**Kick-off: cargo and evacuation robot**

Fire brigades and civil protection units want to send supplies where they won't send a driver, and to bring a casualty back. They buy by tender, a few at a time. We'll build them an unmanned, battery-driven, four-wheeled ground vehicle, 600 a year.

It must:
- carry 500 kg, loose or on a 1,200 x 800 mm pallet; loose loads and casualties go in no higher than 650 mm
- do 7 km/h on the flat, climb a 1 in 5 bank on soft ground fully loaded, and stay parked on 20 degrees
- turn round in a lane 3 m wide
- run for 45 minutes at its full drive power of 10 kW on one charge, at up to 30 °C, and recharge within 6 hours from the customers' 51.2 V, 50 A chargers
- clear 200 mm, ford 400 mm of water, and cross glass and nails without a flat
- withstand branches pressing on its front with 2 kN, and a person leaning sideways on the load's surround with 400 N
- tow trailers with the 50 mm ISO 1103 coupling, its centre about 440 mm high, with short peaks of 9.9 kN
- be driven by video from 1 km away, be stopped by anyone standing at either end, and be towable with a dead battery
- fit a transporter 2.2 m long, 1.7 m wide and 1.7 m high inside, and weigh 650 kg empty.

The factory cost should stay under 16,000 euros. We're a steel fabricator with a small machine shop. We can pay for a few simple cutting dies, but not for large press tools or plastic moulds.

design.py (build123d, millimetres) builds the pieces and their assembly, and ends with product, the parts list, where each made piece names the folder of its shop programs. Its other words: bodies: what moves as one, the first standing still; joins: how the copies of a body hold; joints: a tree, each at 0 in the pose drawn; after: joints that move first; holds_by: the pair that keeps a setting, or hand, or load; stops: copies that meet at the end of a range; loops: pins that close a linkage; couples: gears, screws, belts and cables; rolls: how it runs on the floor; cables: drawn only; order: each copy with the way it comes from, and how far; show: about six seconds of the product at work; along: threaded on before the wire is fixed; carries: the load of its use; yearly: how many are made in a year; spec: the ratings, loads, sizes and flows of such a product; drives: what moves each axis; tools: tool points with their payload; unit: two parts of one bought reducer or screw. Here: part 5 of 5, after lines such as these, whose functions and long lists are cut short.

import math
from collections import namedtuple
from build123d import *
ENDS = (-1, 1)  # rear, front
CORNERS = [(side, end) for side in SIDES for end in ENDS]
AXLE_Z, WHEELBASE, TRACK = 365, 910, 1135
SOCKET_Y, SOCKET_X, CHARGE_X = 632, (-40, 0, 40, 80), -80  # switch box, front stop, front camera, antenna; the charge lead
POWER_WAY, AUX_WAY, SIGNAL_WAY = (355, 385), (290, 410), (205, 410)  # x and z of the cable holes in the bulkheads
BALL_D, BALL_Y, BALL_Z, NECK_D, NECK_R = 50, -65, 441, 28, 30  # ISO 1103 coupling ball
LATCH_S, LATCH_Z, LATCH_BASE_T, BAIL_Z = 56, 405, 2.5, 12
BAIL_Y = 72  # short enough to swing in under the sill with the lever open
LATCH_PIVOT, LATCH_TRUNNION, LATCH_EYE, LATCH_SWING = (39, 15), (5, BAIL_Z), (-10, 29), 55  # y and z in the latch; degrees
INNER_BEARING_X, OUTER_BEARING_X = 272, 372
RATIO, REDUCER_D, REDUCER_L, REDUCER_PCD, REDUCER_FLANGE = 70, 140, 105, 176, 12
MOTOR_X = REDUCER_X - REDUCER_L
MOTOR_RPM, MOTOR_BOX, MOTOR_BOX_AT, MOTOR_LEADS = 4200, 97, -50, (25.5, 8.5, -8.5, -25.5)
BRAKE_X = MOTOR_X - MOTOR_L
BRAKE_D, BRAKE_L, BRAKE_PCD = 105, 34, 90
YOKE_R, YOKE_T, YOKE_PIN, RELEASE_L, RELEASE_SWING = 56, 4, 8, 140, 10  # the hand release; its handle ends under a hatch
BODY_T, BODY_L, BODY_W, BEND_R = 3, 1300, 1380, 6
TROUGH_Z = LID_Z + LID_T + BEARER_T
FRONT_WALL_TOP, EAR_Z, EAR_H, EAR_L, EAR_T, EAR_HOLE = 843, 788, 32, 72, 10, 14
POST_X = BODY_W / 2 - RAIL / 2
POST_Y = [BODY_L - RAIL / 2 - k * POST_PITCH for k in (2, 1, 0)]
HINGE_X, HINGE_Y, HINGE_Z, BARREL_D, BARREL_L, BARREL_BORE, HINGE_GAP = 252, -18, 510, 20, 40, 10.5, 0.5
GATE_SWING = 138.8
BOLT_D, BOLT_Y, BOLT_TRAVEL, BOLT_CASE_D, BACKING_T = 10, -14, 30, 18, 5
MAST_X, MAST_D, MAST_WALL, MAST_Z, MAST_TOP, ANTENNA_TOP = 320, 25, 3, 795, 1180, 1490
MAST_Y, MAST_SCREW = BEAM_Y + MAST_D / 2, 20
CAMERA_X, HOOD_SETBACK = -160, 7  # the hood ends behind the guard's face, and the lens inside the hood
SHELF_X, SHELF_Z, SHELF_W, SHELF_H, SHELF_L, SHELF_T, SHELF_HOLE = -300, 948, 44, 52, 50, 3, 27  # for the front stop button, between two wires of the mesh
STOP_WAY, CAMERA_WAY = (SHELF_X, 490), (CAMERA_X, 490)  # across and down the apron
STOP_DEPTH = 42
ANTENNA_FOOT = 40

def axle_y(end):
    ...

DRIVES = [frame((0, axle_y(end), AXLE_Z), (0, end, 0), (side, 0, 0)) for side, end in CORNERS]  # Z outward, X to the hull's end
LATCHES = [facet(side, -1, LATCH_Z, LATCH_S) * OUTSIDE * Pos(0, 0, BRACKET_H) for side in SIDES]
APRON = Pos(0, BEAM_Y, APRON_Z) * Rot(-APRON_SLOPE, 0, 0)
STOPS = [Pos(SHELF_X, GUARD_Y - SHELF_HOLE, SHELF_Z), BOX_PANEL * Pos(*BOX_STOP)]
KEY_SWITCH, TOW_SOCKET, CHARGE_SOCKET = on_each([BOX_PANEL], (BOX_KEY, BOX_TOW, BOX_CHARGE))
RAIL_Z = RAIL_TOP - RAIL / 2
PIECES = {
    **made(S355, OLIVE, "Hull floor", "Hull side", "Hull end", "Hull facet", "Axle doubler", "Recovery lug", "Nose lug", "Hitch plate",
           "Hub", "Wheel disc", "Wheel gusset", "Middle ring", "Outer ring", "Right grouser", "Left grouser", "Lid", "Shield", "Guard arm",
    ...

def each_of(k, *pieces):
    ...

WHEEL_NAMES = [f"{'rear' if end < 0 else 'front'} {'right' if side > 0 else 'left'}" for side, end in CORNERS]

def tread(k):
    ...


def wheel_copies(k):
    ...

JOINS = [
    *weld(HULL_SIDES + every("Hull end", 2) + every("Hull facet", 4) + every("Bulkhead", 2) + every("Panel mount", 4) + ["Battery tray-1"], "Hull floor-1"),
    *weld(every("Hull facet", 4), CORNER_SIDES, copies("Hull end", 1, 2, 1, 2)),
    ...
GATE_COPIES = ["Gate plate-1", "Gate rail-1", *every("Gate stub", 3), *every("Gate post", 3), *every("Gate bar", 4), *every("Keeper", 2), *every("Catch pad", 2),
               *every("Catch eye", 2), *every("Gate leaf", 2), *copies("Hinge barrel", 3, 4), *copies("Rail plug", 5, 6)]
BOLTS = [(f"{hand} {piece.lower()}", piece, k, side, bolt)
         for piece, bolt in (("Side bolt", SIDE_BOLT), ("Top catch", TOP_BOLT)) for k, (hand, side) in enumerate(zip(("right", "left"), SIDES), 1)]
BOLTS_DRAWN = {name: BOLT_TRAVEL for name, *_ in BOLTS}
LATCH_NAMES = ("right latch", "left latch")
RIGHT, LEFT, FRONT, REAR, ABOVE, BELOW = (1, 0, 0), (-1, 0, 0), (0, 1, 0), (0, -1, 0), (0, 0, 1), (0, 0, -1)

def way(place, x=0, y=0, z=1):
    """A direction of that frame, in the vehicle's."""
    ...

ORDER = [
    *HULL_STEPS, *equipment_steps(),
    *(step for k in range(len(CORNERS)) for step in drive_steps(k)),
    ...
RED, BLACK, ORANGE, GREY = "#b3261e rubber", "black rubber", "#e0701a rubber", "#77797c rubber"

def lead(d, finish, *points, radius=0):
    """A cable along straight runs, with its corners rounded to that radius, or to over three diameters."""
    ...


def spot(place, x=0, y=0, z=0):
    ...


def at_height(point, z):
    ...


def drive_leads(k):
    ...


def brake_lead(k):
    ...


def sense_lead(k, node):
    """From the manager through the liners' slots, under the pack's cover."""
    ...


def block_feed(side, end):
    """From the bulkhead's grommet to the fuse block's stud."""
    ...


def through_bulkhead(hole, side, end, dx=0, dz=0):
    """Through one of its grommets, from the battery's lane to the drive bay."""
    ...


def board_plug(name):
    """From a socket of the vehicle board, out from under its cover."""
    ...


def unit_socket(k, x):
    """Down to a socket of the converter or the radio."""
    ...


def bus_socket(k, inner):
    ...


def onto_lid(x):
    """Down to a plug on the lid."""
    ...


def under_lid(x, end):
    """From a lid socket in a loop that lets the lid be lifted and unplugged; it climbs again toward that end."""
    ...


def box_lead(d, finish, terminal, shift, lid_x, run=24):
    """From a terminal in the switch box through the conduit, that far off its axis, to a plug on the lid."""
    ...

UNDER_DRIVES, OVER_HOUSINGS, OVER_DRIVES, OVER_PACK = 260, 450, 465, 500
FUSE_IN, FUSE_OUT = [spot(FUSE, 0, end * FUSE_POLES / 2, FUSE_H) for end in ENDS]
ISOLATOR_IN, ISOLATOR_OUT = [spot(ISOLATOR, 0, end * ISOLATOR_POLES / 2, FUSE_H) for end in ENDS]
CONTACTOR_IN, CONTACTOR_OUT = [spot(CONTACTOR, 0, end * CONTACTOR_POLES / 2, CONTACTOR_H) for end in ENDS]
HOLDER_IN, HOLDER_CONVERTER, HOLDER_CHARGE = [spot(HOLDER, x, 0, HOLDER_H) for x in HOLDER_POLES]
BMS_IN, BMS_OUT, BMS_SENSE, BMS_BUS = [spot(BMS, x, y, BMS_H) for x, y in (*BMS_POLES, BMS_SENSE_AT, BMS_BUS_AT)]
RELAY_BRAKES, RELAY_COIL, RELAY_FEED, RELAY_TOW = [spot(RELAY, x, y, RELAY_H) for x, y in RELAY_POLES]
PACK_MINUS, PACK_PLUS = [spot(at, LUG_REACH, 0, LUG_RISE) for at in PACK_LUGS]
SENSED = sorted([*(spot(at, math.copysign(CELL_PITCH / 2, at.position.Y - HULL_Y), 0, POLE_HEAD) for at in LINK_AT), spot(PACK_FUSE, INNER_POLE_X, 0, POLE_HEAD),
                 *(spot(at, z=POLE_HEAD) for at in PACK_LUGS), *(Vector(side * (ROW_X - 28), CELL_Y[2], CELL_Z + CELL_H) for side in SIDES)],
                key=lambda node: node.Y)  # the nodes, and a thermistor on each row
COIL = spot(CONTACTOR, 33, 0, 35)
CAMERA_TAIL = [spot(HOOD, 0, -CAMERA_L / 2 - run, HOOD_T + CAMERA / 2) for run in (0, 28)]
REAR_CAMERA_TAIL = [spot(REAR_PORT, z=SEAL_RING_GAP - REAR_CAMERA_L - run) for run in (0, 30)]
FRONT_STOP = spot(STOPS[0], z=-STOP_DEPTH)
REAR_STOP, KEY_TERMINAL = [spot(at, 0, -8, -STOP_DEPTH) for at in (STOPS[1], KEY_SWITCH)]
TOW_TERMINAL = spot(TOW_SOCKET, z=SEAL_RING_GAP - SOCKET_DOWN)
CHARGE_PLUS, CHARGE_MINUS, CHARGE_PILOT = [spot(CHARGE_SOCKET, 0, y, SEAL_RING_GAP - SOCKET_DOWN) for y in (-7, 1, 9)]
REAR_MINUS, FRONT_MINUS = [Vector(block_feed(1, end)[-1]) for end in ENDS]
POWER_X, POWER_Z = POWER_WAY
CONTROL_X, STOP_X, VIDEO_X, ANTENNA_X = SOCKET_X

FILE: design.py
CABLES = [
    *(cable for k in range(len(CORNERS)) for cable in (*drive_leads(k), brake_lead(k))),
    *(lead(17, finish, pole, (stud.X, pole.Y, pole.Z), at_height(stud, POWER_Z), stud) for finish, pole, stud in ((RED, PACK_PLUS, FUSE_IN), (BLACK, PACK_MINUS, BMS_IN))),
    lead(17, RED, FUSE_OUT, ISOLATOR_IN),
    lead(17, RED, ISOLATOR_OUT, at_height(ISOLATOR_OUT, POWER_Z), at_height(CONTACTOR_IN, POWER_Z), CONTACTOR_IN),
    lead(15, RED, CONTACTOR_OUT, at_height(CONTACTOR_OUT, POWER_Z), (-POWER_X, CONTACTOR_OUT.Y, POWER_Z), *block_feed(-1, -1)),
    lead(15, RED, CONTACTOR_OUT, at_height(CONTACTOR_OUT, POWER_Z), (-POWER_X, CONTACTOR_OUT.Y + 60, POWER_Z), *block_feed(-1, 1)),
    *(lead(15, BLACK, BMS_OUT, at_height(BMS_OUT, POWER_Z), (POWER_X, BMS_OUT.Y + end * 75, POWER_Z), *block_feed(1, end)) for end in ENDS),
    *(sense_lead(k, node) for k, node in enumerate(SENSED)),

    lead(8, RED, CONTACTOR_IN, CONTACTOR_IN + (45, 0, 25), at_height(HOLDER_IN, 350), HOLDER_IN),
    lead(8, RED, *under_lid(CHARGE_X - 4.5, -1), (-200, 1140, OVER_DRIVES), *through_bulkhead(AUX_WAY, -1, 1)[::-1], at_height(HOLDER_CHARGE, 345), HOLDER_CHARGE),
    lead(8, BLACK, *under_lid(CHARGE_X + 4.5, -1), (-20, 1330, OVER_DRIVES + 14), (10, 1160, OVER_DRIVES + 14), FRONT_MINUS + (-8, 20, 30), FRONT_MINUS),
    box_lead(8, RED, CHARGE_PLUS, (-3, -4, -3), CHARGE_X - 4.5),
    box_lead(8, BLACK, CHARGE_MINUS, (3, 4, -4), CHARGE_X + 4.5),

    lead(5, RED, HOLDER_CONVERTER, at_height(HOLDER_CONVERTER, 410), (-220, 930, 410), (-220, 720, 410), *through_bulkhead(SIGNAL_WAY, -1, -1), (-30, 480, OVER_DRIVES),
         *unit_socket(0, -30)),
    lead(5, BLACK, REAR_MINUS, REAR_MINUS + (0, -20, 25), (0, 480, OVER_DRIVES), *unit_socket(0, 0)),
    box_lead(4, GREY, KEY_TERMINAL, (5, -4, 3), CONTROL_X - 3),
    lead(4, GREY, *under_lid(CONTROL_X - 4, -1), (-60, 1160, OVER_DRIVES), *through_bulkhead(SIGNAL_WAY, -1, 1)[::-1], (-230, 900, 440), (-270, 700, 440),
         *through_bulkhead(AUX_WAY, -1, -1), (-60, 470, OVER_DRIVES), *unit_socket(0, -60)),
    lead(6, RED, *board_plug("supply"), (SIGNAL_WAY[0] - 5, 790, SIGNAL_WAY[1]), *through_bulkhead(SIGNAL_WAY, 1, -1, -5), (30, 480, OVER_DRIVES), *unit_socket(0, 30)),
    lead(6, RED, RELAY_FEED, at_height(RELAY_FEED, 335), (AUX_WAY[0] - 14, 700, 335), *through_bulkhead(AUX_WAY, 1, -1, 3, -4), (60, 450, OVER_DRIVES), *unit_socket(0, 60)),
    box_lead(5, GREY, TOW_TERMINAL, (-4, 4, 4), CONTROL_X + 3, run=12),
    lead(5, GREY, *under_lid(CONTROL_X + 4, -1), (60, 1190, OVER_DRIVES), *through_bulkhead(AUX_WAY, 1, 1, 3, -4)[::-1], at_height(RELAY_TOW, 335), RELAY_TOW),

    lead(6, GREY, *board_plug("rear drives"), (270, 800, 440), (225, 720, 440), *through_bulkhead(SIGNAL_WAY, 1, -1, 5), (310, 490, OVER_HOUSINGS), *bus_socket(0, False)),
    lead(6, GREY, *board_plug("front drives"), (250, 970, 440), *through_bulkhead(SIGNAL_WAY, 1, 1, 5), (310, 1146, OVER_HOUSINGS), *bus_socket(1, False)),
    *(lead(6, GREY, *bus_socket(k, True)[::-1], *bus_socket(k + 2, True)) for k in range(2)),
    lead(6, GREY, *board_plug("battery"), (BMS_BUS.X, 810, 330), at_height(BMS_BUS, 330), BMS_BUS),

    lead(5, GREY, *board_plug("coil"), (215, 860, OVER_PACK), (-205, 860, OVER_PACK), COIL + (24, 0, 0), COIL),
    lead(4, GREY, *board_plug("coil"), (260, 825, 325), at_height(RELAY_COIL, 325), RELAY_COIL),
    lead(5, GREY, *board_plug("stop"), (215, 960, 380), *through_bulkhead(SIGNAL_WAY, 1, 1, 0, -6), (15, 1160, OVER_DRIVES), *under_lid(STOP_X + 3, -1)[::-1]),
    lead(4, GREY, *under_lid(STOP_X - 3, 1)[:2], *under_lid(CONTROL_X, 1)[1::-1]),
    lead(5, GREY, FRONT_STOP, spot(STOPS[0], z=-STOP_DEPTH - 40), *(spot(APRON, *STOP_WAY, z) for z in (30, -30)), (SHELF_X, 1620, 590), *onto_lid(STOP_X)),
    box_lead(4, GREY, REAR_STOP, (0, -1, 7), CONTROL_X),
    lead(4, GREY, REAR_STOP, spot(STOPS[1], 0, -8, -STOP_DEPTH - 18), spot(CHARGE_SOCKET, 0, 9, -STOP_DEPTH - 18), CHARGE_PILOT),

    lead(6, GREY, *board_plug("radio"), (SIGNAL_WAY[0] - 5, 960, 390), *through_bulkhead(SIGNAL_WAY, 1, 1, -5), (0, 1160, OVER_DRIVES), (-45, 1400, OVER_DRIVES),
         *unit_socket(1, -45)),
    lead(5, BLACK, *REAR_CAMERA_TAIL, (90, 440, OVER_DRIVES + 10), *through_bulkhead(AUX_WAY, 1, -1, -4, -4)[::-1], *through_bulkhead(AUX_WAY, 1, 1, -4, -4),
         (75, 1200, OVER_DRIVES + 10), *unit_socket(1, -15)),
    *(lead(5, BLACK, *under_lid(x, 1), *unit_socket(1, socket)) for x, socket in ((VIDEO_X, 15), (ANTENNA_X, 45))),
    lead(5, BLACK, *CAMERA_TAIL, *(spot(APRON, *CAMERA_WAY, z) for z in (30, -30)), (CAMERA_X, 1620, 590), *onto_lid(VIDEO_X)),
    lead(6, BLACK, (MAST_X, MAST_Y, MAST_TOP - ANTENNA_FOOT), (MAST_X, MAST_Y, MAST_Z - 90), *onto_lid(ANTENNA_X)),
]

WHEEL_SPEED = 6 * MOTOR_RPM / RATIO  # degrees a second at the motor's rated speed: 8.3 km/h
RATED_TORQUE, PEAK_TORQUE = 365, 900  # 5.7 and 14 N m at the motor, 92% through the reducer; a loaded pivot turn on grass asks 780, or 715 at the target mass

product = {
    "name": "Four-wheel cargo and evacuation ground robot",
    "yearly": 600,
    "pieces": PIECES,
    "bodies": {
        "frame": [],
        **{f"{name} wheel": wheel_copies(k) for k, name in enumerate(WHEEL_NAMES)},
        **{f"{name} rotor": each_of(k, "Motor rotor", "Reducer sun", "Brake disc") for k, name in enumerate(WHEEL_NAMES)},
        **{f"{name} brake release": each_of(k, "Brake lever") for k, name in enumerate(WHEEL_NAMES)},
        "tailgate": GATE_COPIES,
        **{name: [f"{piece}-{k}"] for name, piece, k, _, _ in BOLTS},
        **{f"{name} {part}": each_of(k, f"Latch {part}") for k, name in enumerate(LATCH_NAMES) for part in ("lever", "bail")},
    },
    "joins": JOINS,
    "joints": [
        *({"name": f"{name} {part}", "type": "hinge", "on": "frame", "moves": f"{name} {part}", "at": [side * x, axle_y(end), AXLE_Z], "axis": [-1, 0, 0]}
          for part, x in (("wheel", OUTER_BEARING_X), ("rotor", MOTOR_X)) for name, (side, end) in zip(WHEEL_NAMES, CORNERS)),
        *({"name": f"{name} brake release", "type": "hinge", "on": "frame", "moves": f"{name} brake release", "at": tuple(spot(at, z=BRAKE_X - BRAKE_L / 2)),
           "axis": way(at, 0, -1, 0), "range": [0, RELEASE_SWING], "holds_by": each_of(k, "Brake body", "Brake lever")} for k, (name, at) in enumerate(zip(WHEEL_NAMES, DRIVES))),
        *({"name": name, "type": "slide", "on": "frame", "moves": name, "at": [side * bolt.x, BOLT_Y, bolt.z], "axis": [side, 0, 0], "range": [0, BOLT_TRAVEL],
           "holds_by": [f"{piece} case-{k}", f"{piece}-{k}"]} for name, piece, k, side, bolt in BOLTS),
        {"name": "tailgate", "type": "hinge", "on": "frame", "moves": "tailgate", "at": [0, HINGE_Y, HINGE_Z], "axis": [1, 0, 0], "range": [0, GATE_SWING],
         "after": BOLTS_DRAWN, "holds_by": "hand"},
        *({"name": f"{name} lever", "type": "hinge", "on": "frame", "moves": f"{name} lever", "at": tuple(spot(at, 0, *LATCH_PIVOT)), "axis": way(at, -1, 0, 0),
           "range": [0, LATCH_SWING], "holds_by": each_of(k, "Latch base", "Latch lever")} for k, (name, at) in enumerate(zip(LATCH_NAMES, LATCHES))),
        *({"name": f"{name} bail", "type": "hinge", "on": f"{name} lever", "moves": f"{name} bail", "at": tuple(spot(at, 0, *LATCH_TRUNNION)), "axis": way(at, 1, 0, 0)}
          for name, at in zip(LATCH_NAMES, LATCHES)),
    ],
    "loops": [{"between": ["frame", f"{name} bail"], "type": "slot", "at": tuple(spot(at, 0, BAIL_Y, BAIL_Z)), "axis": way(at, 1, 0, 0), "along": ABOVE}
              for name, at in zip(LATCH_NAMES, LATCHES)],  # each bail rises in the throat of its hook; lifted further, it leaves it and swings free
    "stops": [{"joint": "tailgate", "at": 0, "between": ["Gate plate-1", "Rear post-2"]}, {"joint": "tailgate", "at": GATE_SWING, "between": ["Gate plate-1", "Tow ball-1"]},
              *({"joint": name, "at": at, "between": [f"{piece}-{k}", f"{piece} case-{k}"]} for name, piece, k, _, _ in BOLTS for at in (0, BOLT_TRAVEL))],
    "couples": [{"follows": f"{name} rotor", "drive": f"{name} wheel", "ratio": RATIO, "between": each_of(k, "Reducer sun", "Reducer carrier"), "unit": True}
                for k, name in enumerate(WHEEL_NAMES)],
    "drives": [{"joint": f"{name} wheel", "by": each_of(k, "Motor stator", "Motor rotor"), "rated": RATED_TORQUE, "peak": PEAK_TORQUE, "speed": WHEEL_SPEED, "brake": True}
               for k, name in enumerate(WHEEL_NAMES)],
    "rolls": {"along": [0, 1, 0], "wheels": [[f"{name} wheel", *tread(k)] for k, name in enumerate(WHEEL_NAMES)]},
    "tools": [{"on": "Trough-1", "at": [0, BODY_L / 2, TROUGH_Z + BODY_T], "payload_kg": 500}],
    "carries": [{"on": ["Trough-1"], "newtons": 4900}],
    "cables": CABLES,
    "order": ORDER,
    "show": [{"move": {"roll": 1600}, "seconds": 2}, {"move": BOLTS_DRAWN, "seconds": 0.4}, {"move": {"tailgate": GATE_SWING}, "seconds": 1.2},
             {"move": {"tailgate": 0}, "seconds": 1}, {"move": {name: 0 for name in BOLTS_DRAWN}, "seconds": 0.3}, {"move": {"roll": 0}, "seconds": 1.6}],
    "spec": {"grams": 650000, "volts": 51.2, "watts": 10000, "size": [2 * (BODY_W / 2 + BODY_T + EAR_L), None, ANTENNA_TOP],
             "loads": [{"on": "Tow ball-1", "newtons": 9900, "way": REAR, "at": [0, BALL_Y, BALL_Z]},  # the four wheels' peak pull
                       {"on": "Side rail-1", "newtons": 400, "way": RIGHT, "at": [POST_X, POST_Y[1], RAIL_Z]}]},
}
